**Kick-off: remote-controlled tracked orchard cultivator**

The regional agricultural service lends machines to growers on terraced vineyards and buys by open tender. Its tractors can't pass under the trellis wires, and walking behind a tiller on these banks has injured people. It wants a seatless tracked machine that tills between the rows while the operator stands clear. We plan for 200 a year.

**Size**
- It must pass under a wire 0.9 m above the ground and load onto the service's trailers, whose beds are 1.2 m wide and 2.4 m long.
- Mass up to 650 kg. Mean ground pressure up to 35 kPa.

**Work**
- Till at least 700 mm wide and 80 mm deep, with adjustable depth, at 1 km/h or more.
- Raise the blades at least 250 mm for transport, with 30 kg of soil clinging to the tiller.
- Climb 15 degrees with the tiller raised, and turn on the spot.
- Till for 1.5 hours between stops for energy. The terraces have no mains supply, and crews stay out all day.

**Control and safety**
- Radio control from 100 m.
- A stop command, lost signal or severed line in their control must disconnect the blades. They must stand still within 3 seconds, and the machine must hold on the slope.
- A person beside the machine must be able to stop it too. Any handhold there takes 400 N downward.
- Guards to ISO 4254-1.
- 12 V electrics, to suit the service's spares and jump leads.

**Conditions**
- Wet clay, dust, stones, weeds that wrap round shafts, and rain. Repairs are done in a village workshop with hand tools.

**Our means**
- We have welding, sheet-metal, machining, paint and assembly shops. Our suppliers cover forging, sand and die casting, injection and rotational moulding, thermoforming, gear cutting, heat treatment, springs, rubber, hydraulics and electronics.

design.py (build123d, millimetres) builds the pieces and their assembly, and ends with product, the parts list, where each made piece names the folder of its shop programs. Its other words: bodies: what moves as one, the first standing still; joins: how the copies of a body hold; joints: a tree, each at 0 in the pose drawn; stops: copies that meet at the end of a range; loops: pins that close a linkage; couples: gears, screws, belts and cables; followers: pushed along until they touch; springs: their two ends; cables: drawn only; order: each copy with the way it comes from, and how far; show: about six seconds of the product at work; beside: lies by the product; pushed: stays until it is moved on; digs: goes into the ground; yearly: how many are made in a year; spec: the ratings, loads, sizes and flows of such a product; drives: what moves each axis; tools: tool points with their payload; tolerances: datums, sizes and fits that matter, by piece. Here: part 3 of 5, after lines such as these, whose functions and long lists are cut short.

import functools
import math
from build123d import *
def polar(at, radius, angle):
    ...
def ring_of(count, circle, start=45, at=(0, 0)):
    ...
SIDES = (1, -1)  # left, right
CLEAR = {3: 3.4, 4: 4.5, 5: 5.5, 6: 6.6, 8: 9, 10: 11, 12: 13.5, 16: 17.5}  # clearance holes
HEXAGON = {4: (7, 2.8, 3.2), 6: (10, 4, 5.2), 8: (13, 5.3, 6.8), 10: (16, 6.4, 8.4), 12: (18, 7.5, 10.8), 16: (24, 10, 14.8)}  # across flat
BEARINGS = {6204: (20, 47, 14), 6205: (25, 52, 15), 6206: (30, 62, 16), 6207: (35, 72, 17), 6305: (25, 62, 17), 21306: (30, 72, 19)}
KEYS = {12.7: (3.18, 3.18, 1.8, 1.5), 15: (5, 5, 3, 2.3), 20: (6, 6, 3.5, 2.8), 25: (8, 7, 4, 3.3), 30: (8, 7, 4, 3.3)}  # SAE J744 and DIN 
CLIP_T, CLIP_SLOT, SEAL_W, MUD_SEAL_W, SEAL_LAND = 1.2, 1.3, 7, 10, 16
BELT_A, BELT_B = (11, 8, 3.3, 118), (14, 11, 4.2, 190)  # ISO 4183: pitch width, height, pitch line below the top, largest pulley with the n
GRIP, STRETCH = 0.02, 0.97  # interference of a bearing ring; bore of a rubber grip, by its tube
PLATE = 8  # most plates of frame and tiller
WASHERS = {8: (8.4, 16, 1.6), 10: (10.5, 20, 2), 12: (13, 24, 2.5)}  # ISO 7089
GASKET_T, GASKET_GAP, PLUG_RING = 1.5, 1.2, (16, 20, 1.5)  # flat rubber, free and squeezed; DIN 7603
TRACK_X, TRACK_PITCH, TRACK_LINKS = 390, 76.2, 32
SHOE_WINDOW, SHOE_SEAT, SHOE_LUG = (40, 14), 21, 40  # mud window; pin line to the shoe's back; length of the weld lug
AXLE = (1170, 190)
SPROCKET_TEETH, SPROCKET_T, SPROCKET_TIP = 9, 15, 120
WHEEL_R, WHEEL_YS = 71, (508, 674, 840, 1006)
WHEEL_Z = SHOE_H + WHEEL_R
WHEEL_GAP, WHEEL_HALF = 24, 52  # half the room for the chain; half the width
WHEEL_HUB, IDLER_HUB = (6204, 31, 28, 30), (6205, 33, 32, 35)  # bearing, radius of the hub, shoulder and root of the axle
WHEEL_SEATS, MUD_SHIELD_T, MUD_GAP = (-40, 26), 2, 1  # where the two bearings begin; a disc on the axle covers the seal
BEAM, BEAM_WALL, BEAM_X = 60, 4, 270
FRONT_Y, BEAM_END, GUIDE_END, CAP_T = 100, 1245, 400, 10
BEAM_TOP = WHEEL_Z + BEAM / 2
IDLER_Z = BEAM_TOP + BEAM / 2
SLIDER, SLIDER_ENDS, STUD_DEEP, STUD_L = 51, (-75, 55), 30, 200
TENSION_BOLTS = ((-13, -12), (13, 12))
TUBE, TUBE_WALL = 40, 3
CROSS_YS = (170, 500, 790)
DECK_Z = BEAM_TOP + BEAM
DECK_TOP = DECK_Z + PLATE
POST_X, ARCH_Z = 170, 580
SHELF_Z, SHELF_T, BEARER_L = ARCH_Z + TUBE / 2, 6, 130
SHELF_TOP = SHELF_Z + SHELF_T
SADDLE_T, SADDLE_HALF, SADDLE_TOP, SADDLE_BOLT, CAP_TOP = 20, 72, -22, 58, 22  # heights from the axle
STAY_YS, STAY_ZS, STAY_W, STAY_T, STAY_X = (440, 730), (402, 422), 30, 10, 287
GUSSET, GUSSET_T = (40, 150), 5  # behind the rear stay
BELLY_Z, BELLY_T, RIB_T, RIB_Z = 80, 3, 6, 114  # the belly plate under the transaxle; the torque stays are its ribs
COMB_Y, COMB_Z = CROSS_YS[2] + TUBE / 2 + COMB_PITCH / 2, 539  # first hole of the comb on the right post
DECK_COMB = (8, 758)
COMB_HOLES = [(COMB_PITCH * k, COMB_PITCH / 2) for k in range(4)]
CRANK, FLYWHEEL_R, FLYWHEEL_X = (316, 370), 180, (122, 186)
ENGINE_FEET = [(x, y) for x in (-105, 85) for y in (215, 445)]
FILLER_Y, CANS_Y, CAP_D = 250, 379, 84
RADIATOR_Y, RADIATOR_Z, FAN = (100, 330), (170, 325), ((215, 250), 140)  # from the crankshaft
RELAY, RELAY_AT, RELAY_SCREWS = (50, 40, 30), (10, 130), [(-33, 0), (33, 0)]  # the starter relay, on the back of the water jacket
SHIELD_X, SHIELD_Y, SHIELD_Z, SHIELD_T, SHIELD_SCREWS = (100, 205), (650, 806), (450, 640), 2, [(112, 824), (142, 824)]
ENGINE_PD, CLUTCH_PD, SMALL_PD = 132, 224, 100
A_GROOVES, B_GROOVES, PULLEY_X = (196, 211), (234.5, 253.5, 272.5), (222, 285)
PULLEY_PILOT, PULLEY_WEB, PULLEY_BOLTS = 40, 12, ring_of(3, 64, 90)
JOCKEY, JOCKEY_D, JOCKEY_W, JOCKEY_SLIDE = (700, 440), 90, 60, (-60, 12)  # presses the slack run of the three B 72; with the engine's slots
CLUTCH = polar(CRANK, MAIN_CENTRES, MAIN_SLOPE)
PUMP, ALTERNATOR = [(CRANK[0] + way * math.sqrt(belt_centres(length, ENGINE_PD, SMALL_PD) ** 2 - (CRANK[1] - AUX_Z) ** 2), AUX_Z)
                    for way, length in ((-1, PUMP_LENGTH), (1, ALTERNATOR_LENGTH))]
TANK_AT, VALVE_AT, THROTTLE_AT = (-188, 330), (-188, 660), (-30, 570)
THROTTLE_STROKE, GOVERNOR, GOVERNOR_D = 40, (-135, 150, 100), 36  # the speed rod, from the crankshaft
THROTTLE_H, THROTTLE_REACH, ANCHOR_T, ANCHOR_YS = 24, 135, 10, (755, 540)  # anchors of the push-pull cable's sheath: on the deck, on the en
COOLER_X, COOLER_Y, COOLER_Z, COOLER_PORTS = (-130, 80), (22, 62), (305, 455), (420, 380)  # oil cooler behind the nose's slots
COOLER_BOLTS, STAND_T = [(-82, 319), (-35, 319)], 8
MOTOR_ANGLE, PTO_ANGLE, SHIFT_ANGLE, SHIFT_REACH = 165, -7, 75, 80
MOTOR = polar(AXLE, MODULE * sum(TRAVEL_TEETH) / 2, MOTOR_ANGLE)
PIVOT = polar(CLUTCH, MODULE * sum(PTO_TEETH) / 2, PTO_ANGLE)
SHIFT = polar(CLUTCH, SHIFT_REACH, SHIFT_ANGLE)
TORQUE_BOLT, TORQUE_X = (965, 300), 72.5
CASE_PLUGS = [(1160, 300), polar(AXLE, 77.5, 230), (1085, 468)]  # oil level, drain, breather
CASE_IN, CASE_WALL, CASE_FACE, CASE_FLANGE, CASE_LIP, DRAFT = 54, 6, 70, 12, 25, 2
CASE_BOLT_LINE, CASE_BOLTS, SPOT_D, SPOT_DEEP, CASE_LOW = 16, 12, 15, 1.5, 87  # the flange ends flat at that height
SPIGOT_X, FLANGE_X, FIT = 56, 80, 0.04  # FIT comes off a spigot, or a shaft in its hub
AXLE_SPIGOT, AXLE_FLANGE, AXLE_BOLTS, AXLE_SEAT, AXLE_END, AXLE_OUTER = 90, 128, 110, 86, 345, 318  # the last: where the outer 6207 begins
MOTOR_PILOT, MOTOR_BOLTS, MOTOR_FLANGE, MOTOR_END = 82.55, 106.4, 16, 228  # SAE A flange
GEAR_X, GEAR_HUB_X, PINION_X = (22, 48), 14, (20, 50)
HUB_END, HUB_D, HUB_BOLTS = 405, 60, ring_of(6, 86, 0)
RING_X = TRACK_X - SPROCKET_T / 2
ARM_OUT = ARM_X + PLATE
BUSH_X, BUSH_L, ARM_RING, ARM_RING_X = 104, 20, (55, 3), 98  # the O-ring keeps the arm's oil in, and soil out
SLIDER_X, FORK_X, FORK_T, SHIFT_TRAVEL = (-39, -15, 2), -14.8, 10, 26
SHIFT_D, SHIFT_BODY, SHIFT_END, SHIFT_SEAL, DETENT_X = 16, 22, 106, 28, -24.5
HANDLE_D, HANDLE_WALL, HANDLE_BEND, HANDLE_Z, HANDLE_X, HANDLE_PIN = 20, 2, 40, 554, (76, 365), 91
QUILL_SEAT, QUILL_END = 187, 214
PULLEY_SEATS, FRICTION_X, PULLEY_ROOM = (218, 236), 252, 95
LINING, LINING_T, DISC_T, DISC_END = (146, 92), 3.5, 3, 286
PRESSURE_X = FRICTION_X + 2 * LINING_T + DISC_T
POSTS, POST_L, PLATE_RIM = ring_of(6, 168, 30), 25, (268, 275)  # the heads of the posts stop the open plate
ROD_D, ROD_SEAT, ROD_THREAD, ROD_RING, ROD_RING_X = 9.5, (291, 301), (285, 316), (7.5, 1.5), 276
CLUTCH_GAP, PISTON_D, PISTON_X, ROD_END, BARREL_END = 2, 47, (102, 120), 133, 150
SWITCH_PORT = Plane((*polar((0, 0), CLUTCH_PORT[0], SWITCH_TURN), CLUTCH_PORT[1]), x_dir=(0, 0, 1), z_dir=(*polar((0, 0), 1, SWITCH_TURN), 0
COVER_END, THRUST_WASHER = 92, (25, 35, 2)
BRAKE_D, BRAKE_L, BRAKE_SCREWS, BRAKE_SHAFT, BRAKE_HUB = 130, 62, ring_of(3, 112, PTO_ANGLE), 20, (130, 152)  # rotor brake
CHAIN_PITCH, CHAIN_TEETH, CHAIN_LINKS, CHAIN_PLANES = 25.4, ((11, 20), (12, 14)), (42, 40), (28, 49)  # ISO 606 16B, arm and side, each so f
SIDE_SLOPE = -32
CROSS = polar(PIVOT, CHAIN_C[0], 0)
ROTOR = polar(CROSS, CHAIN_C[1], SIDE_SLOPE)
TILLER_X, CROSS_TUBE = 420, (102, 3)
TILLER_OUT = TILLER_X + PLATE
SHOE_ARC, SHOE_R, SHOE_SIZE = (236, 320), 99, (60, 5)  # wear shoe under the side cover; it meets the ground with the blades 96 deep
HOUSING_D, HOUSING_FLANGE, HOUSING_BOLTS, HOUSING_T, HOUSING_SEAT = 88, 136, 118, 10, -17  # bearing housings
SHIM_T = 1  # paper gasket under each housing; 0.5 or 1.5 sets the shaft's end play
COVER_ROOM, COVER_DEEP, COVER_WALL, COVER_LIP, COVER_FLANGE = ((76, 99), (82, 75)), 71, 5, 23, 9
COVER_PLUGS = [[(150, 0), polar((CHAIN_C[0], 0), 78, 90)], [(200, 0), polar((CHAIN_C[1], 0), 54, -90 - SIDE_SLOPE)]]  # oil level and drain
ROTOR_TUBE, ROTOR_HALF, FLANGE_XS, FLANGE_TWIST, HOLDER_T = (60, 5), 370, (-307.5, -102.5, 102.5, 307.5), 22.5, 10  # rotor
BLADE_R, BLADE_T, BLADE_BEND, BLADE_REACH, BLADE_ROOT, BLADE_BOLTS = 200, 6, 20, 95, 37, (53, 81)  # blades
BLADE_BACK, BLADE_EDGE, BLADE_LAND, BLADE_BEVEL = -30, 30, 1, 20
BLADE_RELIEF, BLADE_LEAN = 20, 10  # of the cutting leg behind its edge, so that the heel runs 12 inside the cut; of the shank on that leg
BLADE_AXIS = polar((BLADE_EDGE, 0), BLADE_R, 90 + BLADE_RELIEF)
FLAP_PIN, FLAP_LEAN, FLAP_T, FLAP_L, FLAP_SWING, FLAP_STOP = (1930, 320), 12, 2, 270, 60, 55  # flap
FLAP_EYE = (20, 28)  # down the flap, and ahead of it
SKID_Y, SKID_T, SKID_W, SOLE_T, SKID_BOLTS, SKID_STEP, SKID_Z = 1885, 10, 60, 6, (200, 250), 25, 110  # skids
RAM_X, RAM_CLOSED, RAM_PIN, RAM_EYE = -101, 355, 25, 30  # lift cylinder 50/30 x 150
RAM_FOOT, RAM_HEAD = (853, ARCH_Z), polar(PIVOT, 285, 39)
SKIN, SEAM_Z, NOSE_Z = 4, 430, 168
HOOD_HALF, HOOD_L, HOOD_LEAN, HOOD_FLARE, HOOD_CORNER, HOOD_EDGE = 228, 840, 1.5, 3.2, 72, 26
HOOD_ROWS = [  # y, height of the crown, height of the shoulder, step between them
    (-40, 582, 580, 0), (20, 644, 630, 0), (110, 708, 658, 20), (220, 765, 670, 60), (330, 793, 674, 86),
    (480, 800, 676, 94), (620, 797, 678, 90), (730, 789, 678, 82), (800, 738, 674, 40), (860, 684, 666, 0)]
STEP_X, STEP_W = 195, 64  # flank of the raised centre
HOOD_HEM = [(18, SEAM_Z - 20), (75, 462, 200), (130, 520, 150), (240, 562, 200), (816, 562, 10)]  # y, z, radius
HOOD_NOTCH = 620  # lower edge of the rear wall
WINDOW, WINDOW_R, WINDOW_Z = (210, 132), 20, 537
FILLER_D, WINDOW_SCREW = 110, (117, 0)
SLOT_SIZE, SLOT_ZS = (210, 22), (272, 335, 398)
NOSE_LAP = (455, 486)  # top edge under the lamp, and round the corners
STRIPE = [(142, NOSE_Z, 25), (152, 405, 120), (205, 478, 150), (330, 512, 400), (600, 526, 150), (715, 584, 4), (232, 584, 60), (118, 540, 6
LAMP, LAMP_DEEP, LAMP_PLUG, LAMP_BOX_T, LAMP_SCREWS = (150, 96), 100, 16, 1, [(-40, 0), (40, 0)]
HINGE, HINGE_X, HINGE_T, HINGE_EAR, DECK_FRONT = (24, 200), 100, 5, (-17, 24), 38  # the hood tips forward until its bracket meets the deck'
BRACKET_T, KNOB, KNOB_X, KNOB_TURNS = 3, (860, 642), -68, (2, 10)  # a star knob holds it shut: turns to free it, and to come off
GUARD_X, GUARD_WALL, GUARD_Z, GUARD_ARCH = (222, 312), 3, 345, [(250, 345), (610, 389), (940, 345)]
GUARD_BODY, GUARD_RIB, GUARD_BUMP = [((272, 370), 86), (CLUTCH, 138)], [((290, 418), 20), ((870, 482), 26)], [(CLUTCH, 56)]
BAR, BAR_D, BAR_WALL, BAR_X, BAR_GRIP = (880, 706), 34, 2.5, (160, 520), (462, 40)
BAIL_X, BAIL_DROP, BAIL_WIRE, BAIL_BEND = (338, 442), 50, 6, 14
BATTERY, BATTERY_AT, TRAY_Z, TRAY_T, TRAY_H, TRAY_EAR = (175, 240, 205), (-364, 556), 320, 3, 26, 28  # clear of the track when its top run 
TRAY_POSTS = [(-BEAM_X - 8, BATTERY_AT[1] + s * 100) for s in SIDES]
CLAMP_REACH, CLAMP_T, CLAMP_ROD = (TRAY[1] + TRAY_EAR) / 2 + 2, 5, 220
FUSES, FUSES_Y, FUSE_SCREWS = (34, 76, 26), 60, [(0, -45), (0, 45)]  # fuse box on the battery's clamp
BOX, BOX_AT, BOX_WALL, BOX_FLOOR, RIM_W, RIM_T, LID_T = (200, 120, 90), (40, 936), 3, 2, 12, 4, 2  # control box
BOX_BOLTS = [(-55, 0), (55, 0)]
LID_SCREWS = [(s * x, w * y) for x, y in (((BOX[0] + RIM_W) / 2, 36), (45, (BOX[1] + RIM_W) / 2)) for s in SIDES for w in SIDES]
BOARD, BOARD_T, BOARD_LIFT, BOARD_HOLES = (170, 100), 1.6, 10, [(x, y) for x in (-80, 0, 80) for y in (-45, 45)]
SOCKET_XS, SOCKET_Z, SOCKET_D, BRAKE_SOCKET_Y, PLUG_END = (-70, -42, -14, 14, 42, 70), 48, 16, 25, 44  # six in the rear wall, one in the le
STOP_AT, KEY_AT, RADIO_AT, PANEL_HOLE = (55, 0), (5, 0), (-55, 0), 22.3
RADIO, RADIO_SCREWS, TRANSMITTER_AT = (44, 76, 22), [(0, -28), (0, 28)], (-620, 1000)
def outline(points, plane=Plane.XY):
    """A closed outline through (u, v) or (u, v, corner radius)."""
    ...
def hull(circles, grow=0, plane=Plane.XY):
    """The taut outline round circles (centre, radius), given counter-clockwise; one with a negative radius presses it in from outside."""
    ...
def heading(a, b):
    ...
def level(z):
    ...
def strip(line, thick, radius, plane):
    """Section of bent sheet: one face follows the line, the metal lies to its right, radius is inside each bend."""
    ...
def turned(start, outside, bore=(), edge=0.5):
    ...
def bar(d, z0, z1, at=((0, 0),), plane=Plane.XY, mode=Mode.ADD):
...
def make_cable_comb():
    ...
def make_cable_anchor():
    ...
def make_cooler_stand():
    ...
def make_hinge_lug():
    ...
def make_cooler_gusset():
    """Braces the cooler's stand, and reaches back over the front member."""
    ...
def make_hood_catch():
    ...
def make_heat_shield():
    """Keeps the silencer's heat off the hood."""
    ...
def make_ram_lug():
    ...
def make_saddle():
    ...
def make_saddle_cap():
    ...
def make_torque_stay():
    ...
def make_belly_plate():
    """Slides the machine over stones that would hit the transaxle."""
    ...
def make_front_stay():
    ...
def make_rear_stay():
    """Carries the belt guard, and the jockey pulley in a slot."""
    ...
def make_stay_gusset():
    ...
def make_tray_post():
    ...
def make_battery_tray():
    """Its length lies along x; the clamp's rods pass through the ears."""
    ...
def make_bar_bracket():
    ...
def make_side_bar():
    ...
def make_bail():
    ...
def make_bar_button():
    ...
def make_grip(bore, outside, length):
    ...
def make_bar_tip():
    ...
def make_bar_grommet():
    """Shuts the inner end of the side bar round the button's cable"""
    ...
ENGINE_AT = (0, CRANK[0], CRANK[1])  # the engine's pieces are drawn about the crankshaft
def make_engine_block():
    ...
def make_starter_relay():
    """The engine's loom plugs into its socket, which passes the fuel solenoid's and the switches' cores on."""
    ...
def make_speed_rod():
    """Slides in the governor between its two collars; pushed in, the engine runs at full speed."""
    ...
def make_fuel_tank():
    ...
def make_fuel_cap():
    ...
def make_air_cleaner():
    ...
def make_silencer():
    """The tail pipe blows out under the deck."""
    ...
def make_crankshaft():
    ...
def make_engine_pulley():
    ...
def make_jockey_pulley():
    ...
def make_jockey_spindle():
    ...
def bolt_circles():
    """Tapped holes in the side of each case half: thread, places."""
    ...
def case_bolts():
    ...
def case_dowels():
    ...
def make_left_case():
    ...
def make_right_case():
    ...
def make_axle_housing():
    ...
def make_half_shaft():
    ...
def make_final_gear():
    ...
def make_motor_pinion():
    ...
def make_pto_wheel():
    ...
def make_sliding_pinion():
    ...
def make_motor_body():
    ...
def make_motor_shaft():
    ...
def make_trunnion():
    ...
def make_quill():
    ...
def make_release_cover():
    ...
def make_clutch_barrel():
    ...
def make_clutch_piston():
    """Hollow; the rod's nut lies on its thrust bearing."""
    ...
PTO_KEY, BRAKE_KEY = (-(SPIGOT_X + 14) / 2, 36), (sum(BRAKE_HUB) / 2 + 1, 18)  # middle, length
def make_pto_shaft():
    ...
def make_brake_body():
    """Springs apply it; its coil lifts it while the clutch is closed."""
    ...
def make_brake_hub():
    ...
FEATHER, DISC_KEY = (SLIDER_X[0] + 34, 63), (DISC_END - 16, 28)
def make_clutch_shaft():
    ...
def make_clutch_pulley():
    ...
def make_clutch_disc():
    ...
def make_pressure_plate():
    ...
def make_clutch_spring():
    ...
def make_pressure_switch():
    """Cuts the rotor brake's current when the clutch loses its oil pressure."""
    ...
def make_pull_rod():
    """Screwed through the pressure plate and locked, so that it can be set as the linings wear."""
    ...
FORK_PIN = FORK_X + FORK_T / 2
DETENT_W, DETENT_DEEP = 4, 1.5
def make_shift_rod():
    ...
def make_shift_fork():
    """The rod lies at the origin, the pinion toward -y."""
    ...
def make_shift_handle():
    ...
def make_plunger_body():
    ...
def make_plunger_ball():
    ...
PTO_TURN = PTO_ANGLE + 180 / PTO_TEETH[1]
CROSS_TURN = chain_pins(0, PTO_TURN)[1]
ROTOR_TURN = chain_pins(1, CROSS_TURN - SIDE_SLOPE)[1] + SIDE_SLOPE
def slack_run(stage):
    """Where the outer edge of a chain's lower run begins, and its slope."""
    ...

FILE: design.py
def make_blade_holder():
    reach, half = BLADE_BOLTS[1] + 17, 21
    with BuildPart() as holder:
        arm = [(32, -32, 10), (45, -half, 10), (reach, -half, 8), (reach, half, 8), (45, half, 10)]
        extrude(outline([(*polar((0, 0), math.hypot(x, y), heading((0, 0), (x, y)) + 90 * k), r) for k in range(4) for x, y, r in arm]), HOLDER_T)
        drill(ROTOR_TUBE[0] + 0.4)
        drill(CLEAR[10], [p for r in BLADE_BOLTS for p in ring_of(4, 2 * r, 0)])
    return holder.part


def on_shank(r, across=0):
    """A place on a blade's shank, so far from the rotor's axis."""
    return polar(polar(BLADE_AXIS, r, BLADE_LEAN - 90), across, BLADE_LEAN)


def make_left_blade():
    """The cutting leg lies on z = 0 with its edge toward +y; the shank rises toward the rotor's axis."""
    heel, bend = BLADE_EDGE - 16, BLADE_BEND + BLADE_T
    with BuildPart() as blade:
        extrude(strip([(BLADE_REACH, 0), (0, 0), (0, BLADE_R)], BLADE_T, BLADE_BEND, Plane.XZ), 60, both=True)
        flank = [(BLADE_BACK, -1), (heel, -1), (heel, bend + 6), (*on_shank(100, 18), 30), (*on_shank(BLADE_ROOT, 18), 8), (*on_shank(BLADE_ROOT, -18), 8), (BLADE_BACK, bend + 6)]
        extrude(outline(flank, Plane.YZ), BLADE_REACH, mode=Mode.INTERSECT)
        block((bend + 8, BLADE_REACH), (heel, BLADE_EDGE), (0, BLADE_T))
        extrude(outline([(BLADE_EDGE, BLADE_LAND), (BLADE_EDGE, 20), polar((BLADE_EDGE, BLADE_LAND), 20, 180 - BLADE_BEVEL)], Plane.YZ.offset(bend)), BLADE_REACH, mode=Mode.SUBTRACT)
        drill(CLEAR[10], [on_shank(r) for r in BLADE_BOLTS], plane=Plane.YZ)
    return blade.part


def make_right_blade():
    with BuildPart() as blade:
        add(make_left_blade())
        mirror(about=Plane.YZ, mode=Mode.REPLACE)
    return blade.part


def make_flap():
    """Hangs along +y from its top edge; the ears rise toward the rotor."""
    half, ear, (y, z) = TILLER_X - 1, 96, FLAP_EYE
    with BuildPart() as flap:
        extrude(strip([(half, ear), (half, 0), (-half, 0), (-half, ear)], FLAP_T, FLAP_T, Plane.XZ), -ear)
        extrude(outline([(0, -1), (ear, -1), (ear, 30), (76, ear, 10), (26, ear, 10), (0, 42, 10)], Plane.YZ), half, both=True, mode=Mode.INTERSECT)
        extrude(strip([(FLAP_L, -26), (FLAP_L - 45, 0), (0, 0)], FLAP_T, FLAP_T, Plane.YZ), half - 2 * FLAP_T - 3, both=True)
        drill(10.3, [FLAP_EYE], plane=Plane.YZ)
        ends = [polar((y, z), FLAP_STOP, a) for a in (5.2, FLAP_SWING + 4.8)]
        with BuildSketch(Plane.YZ):
            with BuildLine():
                RadiusArc(*ends, -FLAP_STOP)
            trace(line_width=10.3)
        extrude(amount=half, both=True, mode=Mode.SUBTRACT)
        drill(10.3, ends, plane=Plane.YZ)
    return flap.part


def make_skid_leg():
    """Drawn as it stands; its holes give about 75 and 95 of depth."""
    front, rear, low, top = SKID_Y - SKID_W / 2, SKID_Y + SKID_W / 2, SKID_Z + SOLE_T, SKID_BOLTS[1] + 20
    with BuildPart() as leg:
        extrude(outline([(front, low), (rear + 25, low), (rear, low + 30, 20), (rear, top, 12), (front, top, 12)]), SKID_T)
        drill(CLEAR[10], [(SKID_Y, SKID_BOLTS[1] - SKID_STEP * k) for k in range(4)])
    return leg.part


def make_skid_sole():
    with BuildPart() as sole:
        extrude(strip([(70, 0), (-36, 0), (-66, 20)], SOLE_T, 8, Plane.YZ), SKID_W / 2, both=True)
    return sole.part


def make_wear_shoe():
    width, thick = SHOE_SIZE
    with BuildPart() as shoe:
        revolve(outline([(SHOE_R, 0), (SHOE_R + thick, 0), (SHOE_R + thick, width), (SHOE_R, width)], Plane.XZ), Axis.Z, SHOE_ARC[1] - SHOE_ARC[0])
    return shoe.part


def ram_eye(x, way):
    bar(2 * RAM_PIN, -RAM_EYE / 2, RAM_EYE / 2, [(x, 0)], Plane.XZ)
    block(sorted((x, x + way * 29)), (-RAM_EYE / 2, RAM_EYE / 2), (-20, 20))
    drill(RAM_PIN + 0.2, [(x, 0)], plane=Plane.XZ)


RAM_PORTS = (55, 241)


def make_ram_barrel():
    with BuildPart() as barrel:
        bar(60, 29, RAM_CLOSED - 41, plane=Plane.YZ)
        bar(25, -40, 0, [(x, 0) for x in RAM_PORTS], Plane.XZ)  # G3/8 ports
        bar(19, -52, -40, [(RAM_PORTS[0], 0)], Plane.XZ)  # breather
        ram_eye(0, 1)
        drill(50, z0=51, z1=241, plane=Plane.YZ)
        drill(30.1, z0=241, plane=Plane.YZ)
    return barrel.part


def make_ram_rod():
    with BuildPart() as rod:
        bar(49.9, 51, 91, plane=Plane.YZ)
        bar(30, 51, RAM_CLOSED - 27, plane=Plane.YZ)
        ram_eye(RAM_CLOSED, -1)
    return rod.part


PIN_GRIP = RAM_EYE + 2 + 2 * PLATE
PIN_L = PIN_GRIP + 0.4


def make_ram_pin():
    with BuildPart() as pin:
        turned(-5, [(32, 0), (RAM_PIN, PIN_L)], edge=1)
        tap(8, [(0, 0)], PIN_L, -18)
    return pin.part


# ================================================================ Hood, nose, lamp and belt guard
def hood_row(y):
    """Crown, shoulder and step at y, on smooth curves through the rows."""
    k = min(max(sum(row[0] <= y for row in HOOD_ROWS) - 1, 0), len(HOOD_ROWS) - 2)
    p, a, b, q = HOOD_ROWS[max(k - 1, 0)], HOOD_ROWS[k], HOOD_ROWS[k + 1], HOOD_ROWS[min(k + 2, len(HOOD_ROWS) - 1)]
    h = b[0] - a[0]
    t = (y - a[0]) / h
    return [a[i] + t * t * (3 - 2 * t) * (b[i] - a[i]) + h * t * (1 - t) * ((1 - t) * (b[i] - p[i]) / (b[0] - p[0]) - t * (q[i] - a[i]) / (q[0] - a[0])) for i in (1, 2, 3)]


def roof(x, y):
    crown, shoulder, step = hood_row(y)
    flank = (1 + math.tanh((abs(x) - STEP_X - y * math.tan(math.radians(HOOD_FLARE))) * 4 / STEP_W)) / 2
    return Vector(x, y, crown - step * flank - (crown - shoulder - step) * (x / 260) ** 4)


def hood_walls(inset=0):
    """Front, left, right and rear wall, each facing outward."""
    lean, flare = math.tan(math.radians(HOOD_LEAN)), math.tan(math.radians(HOOD_FLARE))
    walls = [((0, 0, SEAM_Z), (1, 0, 0), (0, -1, lean)), *[((s * HOOD_HALF, 0, SEAM_Z), (flare, s, 0), (s, -flare, lean)) for s in SIDES], ((0, HOOD_L, SEAM_Z), (-1, 0, 0), (0, 1, 2 * lean))]
    return [Plane(origin, x_dir=along, z_dir=normal).offset(-inset) for origin, along, normal in walls]


def hood_plan(inset, low, high):
    with BuildPart() as plan:
        block((-350, 350), (-50, HOOD_L + 50), (low, high))
        for wall in hood_walls(inset):
            split(bisect_by=wall, keep=Keep.BOTTOM)
        fillet([e for e in plan.edges() if abs(e.tangent_at(0).Z) > 0.9], HOOD_CORNER - inset)
    return plan.part


@functools.cache
def hood_body(inset, low):
    """The hood as a solid, inset from its outer face."""
    def under(x, y):
        return roof(x, y) - (roof(x + 1, y) - roof(x - 1, y)).cross(roof(x, y + 1) - roof(x, y - 1)).normalized() * inset
    with BuildPart() as sky:
        rows = []
        for y in range(-40, HOOD_L + 21, 30):
            points = [under(x, y) for x in range(-294, 295, 14)]
            rows.append(Edge.make_spline(points, parameters=list(range(len(points)))))
        add(Solid.extrude(Shell.make_loft([Wire([row]) for row in rows]).face(), (0, 0, 500)))
    with BuildPart() as body:
        add(hood_plan(inset, low, 850))
        add(sky.part, mode=Mode.SUBTRACT)
        fillet(body.faces().filter_by(GeomType.BSPLINE).edges(), HOOD_EDGE - inset)
    return body.part


def hood_hem():
    return outline([*HOOD_HEM, (HOOD_HEM[-1][0], HOOD_NOTCH, 7), (HOOD_L + 20, HOOD_NOTCH), (HOOD_L + 20, HOOD_HEM[0][1])], Plane.YZ)


def lamp_window():
    """It is cut square to the rear wall, on which the hood then lies."""
    front, *_, rear = hood_walls()
    return Plane(front.from_local_coords((0, WINDOW_Z - SEAM_Z)), x_dir=(1, 0, 0), z_dir=-rear.z_dir)


def window_wall(inset=0):
    wall = hood_walls(inset)[0]
    return wall.shift_origin(wall.from_local_coords((0, WINDOW_Z - SEAM_Z)))


def make_hood():
    with BuildPart() as hood:
        add(hood_body(0, SEAM_Z))
        add(hood_body(SKIN, SEAM_Z - 10), mode=Mode.SUBTRACT)
        extrude(hood_hem(), 300, both=True, mode=Mode.SUBTRACT)
        with BuildSketch(lamp_window()):
            RectangleRounded(*WINDOW, WINDOW_R)
        extrude(amount=15, both=True, mode=Mode.SUBTRACT)
        drill(FILLER_D, [(0, FILLER_Y)], 700)
        drill(CLEAR[4], [WINDOW_SCREW], -15, 15, window_wall())
    return hood.part


def make_nose():
    """The lower moulding: it laps inside the hood, and its arms stiffen the hood's hem."""
    low, high = NOSE_LAP
    with BuildPart() as nose:
        add(hood_plan(SKIN, NOSE_Z, 600))
        add(hood_plan(2 * SKIN, NOSE_Z - 10, 610), mode=Mode.SUBTRACT)
        block((-350, 350), (-50, STRIPE[-1][0]), (high, 610), Mode.SUBTRACT)
        block((-350, 350), (STRIPE[5][0] + 20, HOOD_L + 50), (0, 610), Mode.SUBTRACT)
        for s, wall in zip(SIDES, hood_walls()[1:3]):
            keep = [(s * y, z - SEAM_Z, r) for y, z, r in [(70, NOSE_Z - 8, 0), (STRIPE[0][0], NOSE_Z - 8, 0), *STRIPE[1:-1], (STRIPE[-1][0] - 6, high - 12, 0), (70, high - 12, 0)]]
            with BuildSketch(wall):
                with Locations((s * 480, 0)):
                    Rectangle(800, 700)
                add(outline(keep), mode=Mode.SUBTRACT)
            extrude(amount=-20, mode=Mode.SUBTRACT)
        with BuildSketch(hood_walls()[0]):
            add(outline([(-146, high - SEAM_Z + 5), (-136, low - SEAM_Z), (136, low - SEAM_Z), (146, high - SEAM_Z + 5)]))
            with Locations(*[(0, z - SEAM_Z) for z in SLOT_ZS]):
                SlotOverall(*SLOT_SIZE)
        extrude(amount=-20, mode=Mode.SUBTRACT)
    return nose.part


def on_wall(wall, at):
    """A place on the side of the machine, as height along a wall of the hood and distance out from it."""
    return tuple(wall.to_local_coords(Vector(0, *at)))[1:]


NOSE_WALL, REAR_WALL, EAR_X = hood_walls(2 * SKIN)[0], hood_walls()[3], HINGE_X + PLATE + 1 + HINGE_T
HOOD_SWING = (heading(HINGE, (DECK_FRONT, DECK_Z)) + 180 + HOOD_LEAN
              - math.degrees(math.acos((-on_wall(NOSE_WALL, HINGE)[1] - HINGE_T) / math.dist(HINGE, (DECK_FRONT, DECK_Z)))))


def make_nose_bracket():
    """Bonded inside the nose, which lies on z = 0; its wings run up beside the slots, and its ears are the hinge."""
    (y, z), low, top = on_wall(NOSE_WALL, HINGE), NOSE_Z + 2 - SEAM_Z, SLOT_ZS[-1] - SEAM_Z
    web, sill = EAR_X - 2 * HINGE_T - 2, SLOT_ZS[0] - SLOT_SIZE[1] / 2 - 3 - SEAM_Z
    y0, y1 = [y + edge for edge in HINGE_EAR]
    half = [(web, low, 4), (web, y1 + 6, 2.5), (155, y1 + 6, 8), (155, top, 8), (130, top, 8), (112, sill, 8)]
    with BuildPart() as bracket:
        extrude(strip([(-EAR_X, z - 13), (-EAR_X, 0), (EAR_X, 0), (EAR_X, z - 13)], HINGE_T, HINGE_T, Plane.XZ.offset(-(y0 + y1) / 2)), (y1 - y0) / 2, both=True)
        extrude(outline([(y0, 1), (y0, z - 13, 12), (y1, z - 13, 12), (y1, 1)], Plane.YZ), EAR_X, both=True, mode=Mode.INTERSECT)
        extrude(outline(half + [(-x, *rest) for x, *rest in half[::-1]]), -HINGE_T)
        drill(10.3, [(y, z)], plane=Plane.YZ)
    return bracket.part


def make_hood_bracket():
    """Bonded to the back of the hood, which lies on z = 0; the slot in its ear drops over the knob's stud."""
    knob, hinge, ear = on_wall(REAR_WALL, KNOB), on_wall(REAR_WALL, HINGE), BRACKET_T - KNOB_X
    way = heading(hinge, knob) + 90
    with BuildPart() as bracket:
        extrude(strip([(ear, knob[1] + 18), (ear, 0), (-30, 0)], BRACKET_T, BRACKET_T, Plane.XZ.offset(14 - knob[0])), -34)
        extrude(hull([(polar(knob, 0.5, way), 4.5), (polar(knob, 30, way), 6)], plane=Plane.YZ.offset(ear)), 4, both=True, mode=Mode.SUBTRACT)
    return bracket.part


def make_star_knob():
    with BuildPart() as knob:
        turned(-14, [(8, 0), (18, 12), (40, 26)], edge=1)
        drill(12, ring_of(7, 44), 0)
    return knob.part


def make_lamp_box():
    with BuildPart() as box:
        add(pan(WINDOW[0] + 8, WINDOW[1] + 8, LAMP_DEEP, LAMP_BOX_T, 20))
        drill(CLEAR[5], LAMP_SCREWS)
        drill(CLEAR[4], [WINDOW_SCREW])
        drill(14)
    return box.part


def make_lamp_body():
    with BuildPart() as lamp:
        for z, scale_by in ((0, 0.68), (24, 0.92), (48, 1)):
            with BuildSketch(level(z)):
                RectangleRounded(LAMP[0] * scale_by, LAMP[1] * scale_by, 20 * scale_by)
        loft()
        with Locations((0, 0, 88)):
            Sphere(58, mode=Mode.SUBTRACT)  # reflector
        bar(12, -LAMP_PLUG, 42)  # plug and bulb
        drill(5, LAMP_SCREWS, 0, 11)
    return lamp.part


def make_lamp_glass():
    with BuildPart() as glass:
        block((-LAMP[0] / 2, LAMP[0] / 2), (-LAMP[1] / 2, LAMP[1] / 2), (48, 58), radius=20)
        fillet(glass.edges().group_by(Axis.Z)[-1], 8)
    return glass.part

def guard_body(inset, low):
    """The belt guard as a solid, drawn as it stands, with z for the machine's x."""
    inner, outer = GUARD_X
    with BuildPart() as body:
        for circles, start, top, slope, edge in ((GUARD_BODY, inner, outer, 3, 18), (GUARD_RIB, outer - 6, outer + 8, 35, 8), (GUARD_BUMP, outer - 6, outer + 36, 30, 14)):
            base = low if start == inner else start
            with BuildPart(mode=Mode.PRIVATE) as rise:
                extrude(hull(circles, (start - base) * math.tan(math.radians(slope)) - inset / math.cos(math.radians(slope)), level(base)), top - inset - base, taper=slope)
                fillet(rise.edges().group_by(Axis.Z)[-1], edge - inset)
            add(rise.part)
    return body.part


def make_belt_guard():
    with BuildPart() as guard:
        add(guard_body(0, GUARD_X[0]))
        add(guard_body(GUARD_WALL, GUARD_X[0] - 10), mode=Mode.SUBTRACT)
        block((0, 1200), (0, GUARD_Z), (0, 400), Mode.SUBTRACT)
        with BuildSketch():
            with BuildLine():
                ThreePointArc(*GUARD_ARCH)
                Polyline(GUARD_ARCH[2], (GUARD_ARCH[2][0], 300), (GUARD_ARCH[0][0], 300), GUARD_ARCH[0])
            make_face()
        extrude(amount=400, dir=(0, 0, 1), mode=Mode.SUBTRACT)
        drill(CLEAR[6], list(zip(STAY_YS, STAY_ZS)))
    return guard.part


# ================================================================ Battery and controls
def make_battery_case():
    with BuildPart() as case:
        block((-BATTERY[0] / 2, BATTERY[0] / 2), (-BATTERY[1] / 2, BATTERY[1] / 2), (0, BATTERY[2] - 22), radius=8)
    return case.part


BATTERY_POSTS = [(-58, -92), (-58, 92)]


def make_battery_lid():
    with BuildPart() as lid:
        block((-BATTERY[0] / 2, BATTERY[0] / 2), (-BATTERY[1] / 2, BATTERY[1] / 2), (BATTERY[2] - 22, BATTERY[2]), radius=8)
        fillet(lid.edges().group_by(Axis.Z)[-1], 4)
        bar(30, BATTERY[2], BATTERY[2] + 20, BATTERY_POSTS)  # terminals in their boots
        bar(22, BATTERY[2], BATTERY[2] + 12, [(45, y) for y in range(-95, 96, 38)])  # cell plugs
    return lid.part


def make_fuse_box():
    x, y = FUSES[0] / 2, FUSES[1] / 2
    with BuildPart() as box:
        block((-x, x), (-y, y), (0, FUSES[2]), radius=4)
        block((-8, 8), (-y - 14, y + 14), (0, 5.5), radius=4)
        drill(CLEAR[5], FUSE_SCREWS)
    return box.part


def box_plate(grow, thick, radius, mode=Mode.ADD):
    x, y = BOX[0] / 2 + grow, BOX[1] / 2 + grow
    block((-x, x), (-y, y), (0, thick), mode, radius)


def make_control_box():
    """A length of tube; floor and rim are welded on all round."""
    with BuildPart() as box:
        with Locations((0, 0, BOX_FLOOR)):
            add(box_tube(*BOX[:2], BOX_WALL, BOX[2] - BOX_FLOOR - RIM_T))
        drill(SOCKET_D + 0.5, [(x, SOCKET_Z) for x in SOCKET_XS], -BOX[1], 0, Plane.XZ)
        drill(SOCKET_D + 0.5, [(BRAKE_SOCKET_Y, SOCKET_Z)], 0, BOX[0], Plane.YZ)
    return box.part


def make_box_floor():
    with BuildPart() as floor:
        box_plate(-1, BOX_FLOOR, 2 * BOX_WALL - 1)
        drill(6, BOX_BOLTS)
        drill(4.2, BOARD_HOLES)
    return floor.part


def box_frame(thick, holes):
    with BuildPart() as frame:
        box_plate(RIM_W, thick, 8)
        box_plate(-BOX_WALL, thick, BOX_WALL, Mode.SUBTRACT)
        drill(holes, LID_SCREWS)
    return frame.part


def make_box_rim():
    return box_frame(RIM_T, 4)


def make_box_gasket():
    return box_frame(GASKET_T, CLEAR[4])


def make_box_lid():
    with BuildPart() as lid:
        box_plate(RIM_W, LID_T, 8)
        drill(CLEAR[4], LID_SCREWS + feet(RADIO_AT, RADIO_SCREWS))
        drill(PANEL_HOLE, [STOP_AT, KEY_AT])
        drill(10, [RADIO_AT])
    return lid.part


def radio_plate(thick):
    block((-RADIO[0] / 2, RADIO[0] / 2), (-RADIO[1] / 2, RADIO[1] / 2), (0, thick), radius=5)


def make_receiver_gasket():
    with BuildPart() as seal:
        radio_plate(GASKET_T)
        drill(10)
        drill(CLEAR[4], RADIO_SCREWS)
    return seal.part


def make_control_board():
    with BuildPart() as board:
        block((-BOARD[0] / 2, BOARD[0] / 2), (-BOARD[1] / 2, BOARD[1] / 2), (0, BOARD_T))
        drill(3.2, BOARD_HOLES)
    return board.part


def make_panel_switch(head):
    """A 22 mm switch as clamped in the lid: a mushroom button, or a key switch."""
    with BuildPart() as switch:
        turned(-47, [(20, -10), (22, 0), (30, 10)])
        if head:
            turned(10, [(20, 20), (head, 39)], edge=3)
        else:
            bar(18, 10, 19)
            block((-11, 11), (-1.2, 1.2), (19, 42))
    return switch.part


def make_socket():
    with BuildPart() as socket:
        turned(-10, [(SOCKET_D, 0), (22, 4), (SOCKET_D, 14)], [(0, 5), (12.2, 14)])
        block((-1.1, 1.1), (0, 7.2), (5, 14), Mode.SUBTRACT)
    return socket.part


def make_plug():
    with BuildPart() as plug:
        turned(7, [(21, 22), (18, 36), (14, PLUG_END)], [(SOCKET_D, 14), (0, PLUG_END)])
        bar(12, 6, 14)
        block((-1, 1), (0, 7), (6, 14))  # key
    return plug.part


def make_transmitter():
    with BuildPart() as radio:
        block((-110, 110), (-60, 60), (0, 70), radius=18)
        fillet(radio.edges().group_by(Axis.Z)[-1], 8)
        for d, top in ((40, 80), (10, 110), (18, 122)):
            bar(d, top - 12 - 20 * (d == 10), top, [(s * 62, 0) for s in SIDES])  # sticks: travel; lift and throttle
        bar(30, 70, 92, [(0, -26)])  # stop
        bar(7, 70, 88, [(x, 22) for x in (-22, 0, 22)])  # start, clutch, lamp
        bar(9, 70, 150, [(88, 40)])  # aerial
    return radio.part


def make_receiver():
    with BuildPart() as radio:
        radio_plate(RADIO[2])
        bar(9, RADIO[2], 55, [(0, -20)])  # aerial
        bar(8, -8, 0)  # plug
        drill(4, RADIO_SCREWS, 0, 8)
    return radio.part


# ================================================================ Places
def side(x, at=(0, 0), turn=0, way=1):
    """Local z lies along x (against it if way is -1); local x points turn degrees up from +y."""
    return Plane((x, *at), x_dir=(0, *polar((0, 0), 1, turn)), z_dir=(way, 0, 0)).location


def both(x, at=(0, 0), turn=0):
    """The left and the right copy, local z outward."""
    return [side(s * x, at, turn, s) for s in SIDES]


def facing_in(x, at):
    """The left and the right copy, local z inward."""
    return [side(s * x, at, 0, -s) for s in SIDES]


def heads(x, places, way=1):
    return [side(x, at, 0, way) for at in places]


def paired(x, places):
    return heads(x, places) + heads(-x, places, -1)


def upright(z, places, way=1):
    return [Plane((x, y, z), x_dir=(1, 0, 0), z_dir=(0, 0, way)).location for x, y in places]


def lengthwise(x, y, z, way=1, across=1):
    return Plane((x, y, z), x_dir=(across, 0, 0), z_dir=(0, way, 0)).location


def keyed(place, shaft, middle):
    return place * Plane((shaft / 2 - KEYS[shaft][2], 0, middle), x_dir=(0, 0, 1), z_dir=(1, 0, 0)).location


def copies(piece, places):
    return [place * piece for place in places]


WHEEL_PLACES = [place for y in WHEEL_YS for place in both(TRACK_X, (y, WHEEL_Z))]
IDLER_PLACES = both(TRACK_X, IDLER)
HUBS = WHEEL_PLACES + IDLER_PLACES
SHOE_PLACES = [side(s * TRACK_X) * link * Plane((0, SHOE_SEAT, 0), x_dir=(0, 0, 1), z_dir=(0, 1, 0)).location for s in SIDES for link in link_places(track_run(IDLER[0])[0])]
AXLES, MOTORS = both(0, AXLE, MOTOR_ANGLE), both(0, MOTOR, MOTOR_ANGLE)
ON_CLUTCH, ON_PTO, ON_CROSS, ON_ROTOR = side(0, CLUTCH, PTO_ANGLE), side(0, PIVOT, PTO_TURN), side(0, CROSS, CROSS_TURN), side(0, ROTOR, ROTOR_TURN)
AUX_PLACES = [side(x, at) for x, at in zip(AUX_XS, (PUMP, ALTERNATOR))]
HOUSINGS = [side(-ARM_OUT - SHIM_T, CROSS, 0, -1), side(TILLER_OUT + SHIM_T, CROSS), *both(TILLER_OUT + SHIM_T, ROTOR)]
HOUSING_SCREWS = [place * Pos(*p, HOUSING_T) for place in HOUSINGS for p in ring_of(4, HOUSING_BOLTS)]
ARM_CHAIN_X, SIDE_CHAIN_X = -ARM_OUT - CHAIN_PLANES[0], TILLER_OUT + CHAIN_PLANES[1]
SPROCKETS = [side(ARM_CHAIN_X, PIVOT, PTO_TURN), side(ARM_CHAIN_X, CROSS, CROSS_TURN), side(SIDE_CHAIN_X, CROSS, CROSS_TURN), side(SIDE_CHAIN_X, ROTOR, ROTOR_TURN)]
COVERS = [side(-ARM_OUT, PIVOT, 0, -1), side(TILLER_OUT, CROSS, SIDE_SLOPE)]
LEAVES = [cover * Location((at[0], hand * at[1], 0), hand * slope) for cover, hand, (at, slope) in zip(COVERS, (-1, 1), map(slack_run, (0, 1)))]
PLUG_SEATS = heads(CASE_FACE, CASE_PLUGS[:2]) + [c * Pos(*at, GASKET_GAP + COVER_DEEP + COVER_WALL + 7) for c, plugs in zip(COVERS, COVER_PLUGS) for at in plugs] + heads(CASE_FACE, CASE_PLUGS[2:])
COMBS = [lengthwise(BOX_AT[0] + SOCKET_XS[1], CROSS_YS[2], ARCH_Z - TUBE / 2), side(-POST_X, (CROSS_YS[2] + TUBE / 2, COMB_Z), -90), lengthwise(*DECK_COMB, DECK_TOP, -1)]
HOLDER_TURNS = [90 + FLANGE_TWIST * k for k in (0, 2, 1, 3)]
BLADES = [(x, s, turn + 90 * k) for s in SIDES for x, turn in zip(FLANGE_XS, HOLDER_TURNS) for k in ((0, 2) if s > 0 else (1, 3))]  # holder, hand, angle
BLADE_PLACES = [Pos(x + s * HOLDER_T / 2, *ROTOR) * Rot(a + 90 - BLADE_LEAN, 0, 0) * Pos(0, *BLADE_AXIS).inverse() for x, s, a in BLADES]
FLAP_PLACE = Pos(0, *FLAP_PIN) * Rot(FLAP_LEAN + 90, 0, 0) * Rot(0, 0, 180) * Pos(0, -FLAP_EYE[0], -FLAP_EYE[1])
RAM_PLACE = Plane((RAM_X, *RAM_FOOT), x_dir=(0, *polar((0, 0), 1, heading(RAM_FOOT, RAM_HEAD))), z_dir=(0, *polar((0, 0), 1, heading(RAM_FOOT, RAM_HEAD) + 90))).location
RAM_PINS = [side(RAM_X + PIN_GRIP / 2, at, 0, -1) for at in (RAM_FOOT, RAM_HEAD)]
LAMP_PLACE = window_wall(SKIN + LAMP_DEEP).location
BOX_PLACE, BATTERY_PLACE = Pos(*BOX_AT, SHELF_TOP), Pos(*BATTERY_AT, TRAY_Z + TRAY_T)
LID_PLACE = BOX_PLACE * Pos(0, 0, BOX[2] + GASKET_GAP)
SPEED_ROD = tuple(Vector(ENGINE_AT) + GOVERNOR)
FERRULES = [(THROTTLE_AT[0], ANCHOR_YS[0] + ANCHOR_T, DECK_TOP + THROTTLE_H), (SPEED_ROD[0], ANCHOR_YS[1] + ANCHOR_T, SPEED_ROD[2])]
RELAY_PLACE = Pos(ENGINE_AT) * lengthwise(RELAY_AT[0], RADIATOR_Y[1], RELAY_AT[1])
CLUTCH_RAM, JOCKEY_PLACE = side(0, CLUTCH, 180, -1), side(B_GROOVES[1], JOCKEY)
SWITCH_PLACE = CLUTCH_RAM * SWITCH_PORT.location
SKID_HOLES, GUARD_HOLES = [(SKID_Y, z) for z in SKID_BOLTS], list(zip(STAY_YS, STAY_ZS))
CLAMP_Z, EAR_Z = TRAY_Z + TRAY_T + BATTERY[2], TRAY_Z + TRAY_H - TRAY_T
FUSE_PLACE = Pos(BATTERY_AT[0], BATTERY_AT[1] + FUSES_Y, CLAMP_Z + CLAMP_T)
CLAMP_RODS = feet(BATTERY_AT, [(0, s * CLAMP_REACH) for s in SIDES])
SADDLE_BOLTS = [(s * BEAM_X, AXLE[0] + w * SADDLE_BOLT) for s in SIDES for w in SIDES]
PLUNGER_Z = SHIFT[1] + SHIFT_BODY / 2 + math.sqrt(9 - DETENT_W**2 / 4) - 1
PLUNGER_PLACE = upright(PLUNGER_Z, [(DETENT_X, SHIFT[0])], -1)[0]
SOCKET_PLACES = [BOX_PLACE * lengthwise(x, BOX[1] / 2 + GASKET_GAP, SOCKET_Z) for x in SOCKET_XS] + [BOX_PLACE * side(BOX[0] / 2 + GASKET_GAP, (BRAKE_SOCKET_Y, SOCKET_Z))]
STUD_Y = IDLER[0] + SLIDER_ENDS[0] + STUD_DEEP


def rings(number, places):
    return copies(make_bearing_ring(number, False), places), copies(make_bearing_ring(number, True), places)


if __name__ == "__main__":
    wheel_rings = rings(WHEEL_HUB[0], [hub * Pos(0, 0, z) for hub in WHEEL_PLACES for z in WHEEL_SEATS])
    idler_rings = rings(IDLER_HUB[0], [hub * Pos(0, 0, z) for hub in IDLER_PLACES for z in WHEEL_SEATS])
    axle_rings = rings(6207, [axle * Pos(0, 0, z) for axle in AXLES for z in (SPIGOT_X, AXLE_OUTER)])
    case_rings = rings(6206, [*both(SPIGOT_X, PIVOT), side(QUILL_SEAT, CLUTCH)])
    clutch_rings = rings(6205, [side(x, CLUTCH) for x in PULLEY_SEATS])
    thrust_rings = rings(6305, [side(-SPIGOT_X, CLUTCH, 0, -1)])
    tiller_rings = rings(21306, [place * Pos(0, 0, HOUSING_SEAT) for place in HOUSINGS])
    circles = bolt_circles()
    assembly = Compound(children=[
        *copies(make_track_beam(), [lengthwise(s * BEAM_X, FRONT_Y + CAP_T, WHEEL_Z) for s in SIDES]),  # Track beam
        *copies(make_beam_cap(), [lengthwise(s * BEAM_X, FRONT_Y + CAP_T, WHEEL_Z, -1) for s in SIDES]),  # Beam cap
        *copies(make_idler_guide(), [lengthwise(s * BEAM_X, FRONT_Y, IDLER_Z, 1, s) for s in SIDES]),  # Idler guide
        side(BEAM / 2 - BEAM_X, (CROSS_YS[0], IDLER_Z)) * make_front_member(),  # Front member-1
        *copies(make_cross_member(), [side(-BEAM / 2 - BEAM_X, (y, IDLER_Z)) for y in CROSS_YS[1:]]),  # Cross member
        Pos(0, 0, DECK_Z) * make_deck(),  # Deck-1
        *copies(make_arch_post(), upright(DECK_TOP, [(s * POST_X, CROSS_YS[2]) for s in SIDES])),  # Arch post
        side(-POST_X - TUBE / 2, (CROSS_YS[2], ARCH_Z)) * make_arch_bar(),  # Arch bar-1
        lengthwise(POST_X, CROSS_YS[2] + TUBE / 2, ARCH_Z) * make_shelf_bearer(),  # Shelf bearer-1
        Pos(0, 0, SHELF_Z) * make_shelf(),  # Shelf-1
        side(RAM_X - PLATE / 2) * make_arch_tie(),  # Arch tie-1
        *copies(make_cable_comb(), COMBS),  # Cable comb
        *copies(make_grommet(), [comb * Pos(*p, 0) for comb in COMBS for p in COMB_HOLES]),  # Grommet
        lengthwise(*FERRULES[0], -1) * make_cable_anchor(),  # Cable anchor-1
        lengthwise(0, COOLER_Y[1] + STAND_T, 0, -1) * make_cooler_stand(),  # Cooler stand-1
        side(-HINGE_X - PLATE) * make_cooler_gusset(),  # Cooler gusset-1
        side(HINGE_X) * make_hinge_lug(),  # Hinge lug-1
        side(KNOB_X) * make_hood_catch(),  # Hood catch-1
        *copies(make_ram_lug(), [side(RAM_X + x, RAM_FOOT) for x in (-PIN_GRIP / 2, PIN_GRIP / 2 - PLATE)]),  # Cylinder lug
        *copies(make_saddle(), both(BEAM_X - SADDLE_T / 2, AXLE, 0)[:1] + [side(-BEAM_X - SADDLE_T / 2, AXLE)]),  # Saddle
        *copies(make_torque_stay(), [side(TORQUE_X), side(-TORQUE_X - RIB_T)]),  # Torque stay
        Pos(0, 0, 0) * make_belly_plate(),  # Belly plate-1
        side(STAY_X) * make_front_stay(),  # Front stay-1
        side(STAY_X) * make_rear_stay(),  # Rear stay-1
        lengthwise(STAY_X, JOCKEY[0] + GUSSET_T / 2, BEAM_TOP, -1) * make_stay_gusset(),  # Stay gusset-1
        *copies(make_tray_post(), upright(BEAM_TOP, TRAY_POSTS)),  # Tray post
        Location((*BATTERY_AT, TRAY_Z), 90) * make_battery_tray(),  # Battery tray-1
        side(BAR_X[0] + 6) * make_bar_bracket(),  # Bar bracket-1
        side(0, BAR) * make_side_bar(),  # Side bar-1
        Pos(0, *BAR) * make_bail(),  # Button guard-1
        upright(BAR[1] - BAR_D / 2, [(sum(BAIL_X) / 2, BAR[0])], -1)[0] * make_bar_button(),  # Bar button-1
        side(BAR_GRIP[0], BAR) * make_ring(BAR_D * STRETCH, BAR_GRIP[1], BAR_X[1] - BAR_GRIP[0]),  # Bar grip-1
        side(BAR_X[1], BAR) * make_bar_tip(),  # Bar plug-1
        side(BAR_X[0], BAR) * make_bar_grommet(),  # Bar grommet-1
        *copies(make_wheel_axle(), WHEEL_PLACES),  # Wheel axle
        *copies(make_wheel_shield(), [hub * Pos(0, 0, -WHEEL_HALF - MUD_GAP - MUD_SHIELD_T) for hub in WHEEL_PLACES]),  # Wheel shield
        *copies(make_idler_slider(), [lengthwise(s * BEAM_X, *IDLER) for s in SIDES]),  # Idler slider
        *copies(make_idler_axle(), IDLER_PLACES),  # Idler axle
        *copies(make_idler_shield(), [hub * Pos(0, 0, -WHEEL_HALF - MUD_GAP - MUD_SHIELD_T) for hub in IDLER_PLACES]),  # Idler shield
        *copies(make_ring(0, 16, STUD_L), [lengthwise(s * BEAM_X, STUD_Y, IDLER_Z) * Pos(0, 0, -STUD_L) for s in SIDES]),  # Tension stud
        *copies(make_nut(16), [lengthwise(s * BEAM_X, FRONT_Y - CAP_T, IDLER_Z, -1) for s in SIDES]),  # Tension nut
        *copies(make_thin_nut(16, 24, 8), [lengthwise(s * BEAM_X, FRONT_Y - CAP_T - HEXAGON[16][2], IDLER_Z, -1) for s in SIDES]),  # Tension lock nut
        *copies(make_tension_plate(), [lengthwise(s * BEAM_X, FRONT_Y, WHEEL_Z, -1) for s in SIDES]),  # Tension plate
        *copies(make_bolt(10, 20), [lengthwise(s * BEAM_X + x, FRONT_Y - CAP_T, WHEEL_Z + z, -1) for s in SIDES for x, z in TENSION_BOLTS]),  # Tension plate bolt
        *copies(make_road_wheel(), WHEEL_PLACES),  # Road wheel
        *copies(make_idler(), IDLER_PLACES),  # Idler
        *wheel_rings[0],  # Wheel bearing inner
        *wheel_rings[1],  # Wheel bearing outer
        *copies(make_mud_seal(WHEEL_HUB[2], 47), [hub * Pos(0, 0, 1 - WHEEL_HALF) for hub in WHEEL_PLACES]),  # Wheel seal
        *copies(make_circlip(20), [hub * Pos(0, 0, WHEEL_SEATS[1] + BEARINGS[6204][2]) for hub in WHEEL_PLACES]),  # Wheel circlip
        *copies(make_end_cap(47), [hub * Pos(0, 0, WHEEL_HALF - SEAL_W) for hub in WHEEL_PLACES]),  # Wheel cap
        *idler_rings[0],  # Idler bearing inner
        *idler_rings[1],  # Idler bearing outer
        *copies(make_mud_seal(IDLER_HUB[2], 52), [hub * Pos(0, 0, 1 - WHEEL_HALF) for hub in IDLER_PLACES]),  # Idler seal
        *copies(make_circlip(25), [hub * Pos(0, 0, WHEEL_SEATS[1] + BEARINGS[6205][2]) for hub in IDLER_PLACES]),  # Idler circlip
        *copies(make_end_cap(52), [hub * Pos(0, 0, WHEEL_HALF - SEAL_W) for hub in IDLER_PLACES]),  # Idler cap
        *copies(make_track_chain(), [side(s * TRACK_X) for s in SIDES]),  # Track chain
        *copies(make_track_shoe(), SHOE_PLACES),  # Track shoe
        *copies(make_sprocket_hub(), AXLES),  # Sprocket hub
        *copies(make_track_sprocket(), both(RING_X, AXLE, MOTOR_ANGLE)),  # Track sprocket
        *copies(make_bolt(10, 25), [axle * Pos(*p, RING_X + SPROCKET_T) for axle in AXLES for p in HUB_BOLTS]),  # Sprocket bolt
        side(0) * make_left_case(),  # Left case-1
        side(0, turn=180, way=-1) * make_right_case(),  # Right case-1
        *copies(make_ring(0, 8, 20), heads(-10, case_dowels())),  # Case dowel
        *copies(make_cap_screw(8, 20), heads(CASE_FLANGE - SPOT_DEEP, case_bolts())),  # Case bolt
        *copies(make_ring(PLUG_RING[0] + 0.2, *PLUG_RING[1:]), PLUG_SEATS),  # Plug ring
        *copies(make_oil_plug(), [seat * Pos(0, 0, PLUG_RING[2]) for seat in PLUG_SEATS[:-1]]),  # Oil plug
        PLUG_SEATS[-1] * Pos(0, 0, PLUG_RING[2]) * make_oil_plug(breather=True),  # Breather-1
        *copies(make_axle_housing(), AXLES),  # Axle housing
        *copies(make_cap_screw(10, 25), paired(FLANGE_X + 2, circles[0][1])),  # Axle housing screw
        *axle_rings[0],  # Axle bearing inner
        *axle_rings[1],  # Axle bearing outer
        *copies(make_seal(42, 62), facing_in(SPIGOT_X + BEARINGS[6207][2] + 3 + SEAL_W, AXLE)),  # Axle seal
        *copies(make_seal(50, 72), both(AXLE_END - SEAL_W - 1, AXLE)),  # Hub seal
        *copies(make_half_shaft(), AXLES),  # Half shaft
        *copies(make_final_gear(), AXLES),  # Final gear
        *copies(make_ring(13.5, 44, 4), both(GEAR_HUB_X - 4, AXLE) + both(HUB_END, AXLE)),  # Shaft washer
        *copies(make_bolt(12, 25), facing_in(GEAR_HUB_X - 4, AXLE) + both(HUB_END + 4, AXLE)),  # Shaft bolt
        *copies(make_saddle_cap(), [side(s * BEAM_X - SADDLE_T / 2, AXLE) for s in SIDES]),  # Saddle cap
        *copies(make_bolt(10, 60), upright(AXLE[1] + CAP_TOP, SADDLE_BOLTS)),  # Saddle bolt
        *copies(make_ring(*WASHERS[12]), both(CASE_FACE, TORQUE_BOLT)),  # Torque washer
        *copies(make_bolt(12, 25), both(TORQUE_X + RIB_T, TORQUE_BOLT)),  # Torque bolt
        *copies(make_motor_body(), MOTORS),  # Travel motor body
        *copies(make_motor_shaft(), MOTORS),  # Travel motor shaft
        *copies(make_motor_pinion(), MOTORS),  # Motor pinion
        *copies(make_ring(9, 32, 3), both(PINION_X[0] - 3, MOTOR)),  # Pinion washer
        *copies(make_bolt(8, 20), facing_in(PINION_X[0] - 3, MOTOR)),  # Pinion bolt
        *copies(make_cap_screw(12, 30), paired(CASE_FACE + MOTOR_FLANGE, circles[1][1])),  # Motor screw
        *copies(make_trunnion(), both(0, PIVOT)),  # Trunnion
        *copies(make_o_ring(*ARM_RING), both(ARM_RING_X, PIVOT)),  # Trunnion O-ring
        side(0, CLUTCH) * make_quill(),  # Quill-1
        side(0, CLUTCH, 0, -1) * make_release_cover(),  # Release cover-1
        *copies(make_cap_screw(8, 25), paired(FLANGE_X, circles[2][1] + circles[3][1])),  # Flange screw
        *case_rings[0],  # Case bearing inner
        *case_rings[1],  # Case bearing outer
        *clutch_rings[0],  # Clutch bearing inner
        *clutch_rings[1],  # Clutch bearing outer
        *thrust_rings[0],  # Thrust bearing inner
        *thrust_rings[1],  # Thrust bearing outer
        side(-SPIGOT_X, CLUTCH) * make_ring(*THRUST_WASHER),  # Support washer-1
        *copies(make_seal(30, 47), facing_in(ARM_OUT + 1, PIVOT) + [side(QUILL_END - 1, CLUTCH, 0, -1)]),  # Case seal
        *copies(make_seal(SHIFT_D, SHIFT_SEAL), facing_in(CASE_FACE, SHIFT)),  # Rod seal
        ON_PTO * make_pto_shaft(),  # PTO shaft-1
        ON_PTO * make_pto_wheel(),  # PTO wheel-1
        keyed(ON_PTO, 30, PTO_KEY[0]) * make_key(30, PTO_KEY[1]),  # PTO key-1
        keyed(ON_PTO, BRAKE_SHAFT, BRAKE_KEY[0]) * make_key(BRAKE_SHAFT, BRAKE_KEY[1]),  # Brake key-1
        side(0, PIVOT) * make_brake_body(),  # Rotor brake body-1
        ON_PTO * make_brake_hub(),  # Rotor brake hub-1
        *copies(make_cap_screw(6, 70), heads(ARM_OUT + BRAKE_L, feet(PIVOT, BRAKE_SCREWS))),  # Brake screw
        ON_CLUTCH * make_clutch_shaft(),  # Clutch shaft-1
        keyed(ON_CLUTCH, 30, FEATHER[0]) * make_key(30, FEATHER[1]),  # Feather key-1
        ON_CLUTCH * make_sliding_pinion(),  # Sliding pinion-1
        side(0, SHIFT, SHIFT_ANGLE) * make_shift_rod(),  # Shift rod-1
        side(FORK_X, SHIFT, SHIFT_ANGLE - 90) * make_shift_fork(),  # Shift fork-1
        Pos(0, *SHIFT) * make_shift_handle(),  # Shift handle-1
        side(FORK_PIN, SHIFT, SHIFT_ANGLE - 90) * Plane.YZ.offset(-18).location * make_ring(2.4, 4, 36),  # Fork pin-1
        side(HANDLE_PIN, SHIFT, SHIFT_ANGLE - 90) * Plane.YZ.offset(-10).location * make_ring(2.4, 4, 20),  # Handle pin-1
        side(HANDLE_X[1] - 106, (SHIFT[0], HANDLE_Z)) * make_grip(HANDLE_D * STRETCH, 27, 110),  # Handle grip-1
        PLUNGER_PLACE * make_plunger_body(),  # Ball plunger body-1
        PLUNGER_PLACE * make_plunger_ball(),  # Ball plunger ball-1
        ON_CLUTCH * make_clutch_pulley(),  # Clutch pulley-1
        side(PULLEY_SEATS[1] + BEARINGS[6205][2], CLUTCH) * make_circlip(25),  # Pulley circlip-1
        keyed(ON_CLUTCH, 25, DISC_KEY[0]) * make_key(25, DISC_KEY[1]),  # Disc key-1
        ON_CLUTCH * make_clutch_disc(),  # Clutch disc-1
        *copies(make_ring(LINING[1], LINING[0], LINING_T), [side(x, CLUTCH) for x in (FRICTION_X, PRESSURE_X - LINING_T)]),  # Clutch lining
        ON_CLUTCH * make_pressure_plate(),  # Pressure plate-1
        ON_CLUTCH * make_pull_rod(),  # Pull rod-1
        side(ROD_RING_X, CLUTCH) * make_o_ring(*ROD_RING),  # Pull rod O-ring-1
        side(ROD_SEAT[1], CLUTCH) * make_nut(8),  # Pull rod nut-1
        CLUTCH_RAM * Pos(0, 0, PISTON_X[1]) * make_nut(8, 2.4),  # Piston nut-1
        *copies(make_clutch_spring(), [ON_CLUTCH * Pos(*p, FRICTION_X) for p in POSTS]),  # Clutch spring
        *copies(make_shoulder_screw(10, POST_L, 8, 13, 16, 7), [ON_CLUTCH * Pos(*p, FRICTION_X) for p in POSTS]),  # Spring post
        CLUTCH_RAM * make_clutch_barrel(),  # Clutch cylinder barrel-1
        CLUTCH_RAM * make_clutch_piston(),  # Clutch cylinder piston-1
        SWITCH_PLACE * make_pressure_switch(),  # Pressure switch-1
        CLUTCH_RAM * Pos(0, 0, BARREL_END - SEAL_W) * make_end_cap(PISTON_D),  # Barrel cap-1

        Pos(ENGINE_AT) * make_engine_block(),  # Engine block-1
        Pos(ENGINE_AT) * make_fuel_tank(),  # Engine fuel tank-1
        Pos(ENGINE_AT) * make_fuel_cap(),  # Engine fuel cap-1
        lengthwise(*SPEED_ROD) * make_speed_rod(),  # Engine speed rod-1
        Pos(ENGINE_AT) * make_air_cleaner(),  # Engine air cleaner-1
        Pos(ENGINE_AT) * make_silencer(),  # Engine silencer-1
        side(0, CRANK) * make_crankshaft(),  # Engine crankshaft-1
        RELAY_PLACE * make_starter_relay(),  # Starter relay-1
        *copies(make_cap_screw(5, 10), [RELAY_PLACE * Pos(*p, 3) for p in RELAY_SCREWS]),  # Relay screw
        *copies(make_ring(*WASHERS[12]), upright(DECK_Z, ENGINE_FEET, -1)),  # Engine washer
        *copies(make_bolt(12, 30), upright(DECK_Z - WASHERS[12][2], ENGINE_FEET, -1)),  # Engine bolt
        Pos(0, 0, 0) * make_heat_shield(),  # Heat shield-1
        *copies(make_cap_screw(6, 10), upright(SHELF_TOP + SHIELD_T, SHIELD_SCREWS)),  # Shield screw
        side(0, CRANK) * make_engine_pulley(),  # Engine pulley-1
        *copies(make_cap_screw(10, 30), [side(0, CRANK) * Pos(*p, FLYWHEEL_X[1] + PULLEY_WEB) for p in PULLEY_BOLTS]),  # Engine pulley screw
        *copies(make_belt(BELT_B, (CRANK, ENGINE_PD), (CLUTCH, CLUTCH_PD), (JOCKEY, -JOCKEY_D - 2 * BELT_B[2])), [side(x) for x in B_GROOVES]),  # Main belt
        JOCKEY_PLACE * make_jockey_pulley(),  # Jockey pulley-1
        JOCKEY_PLACE * make_jockey_spindle(),  # Jockey spindle-1
        side(STAY_X + STAY_T, JOCKEY) * make_ring(*WASHERS[12]),  # Jockey washer-1
        side(STAY_X + STAY_T + WASHERS[12][2], JOCKEY) * make_bolt(12, 30),  # Jockey bolt-1
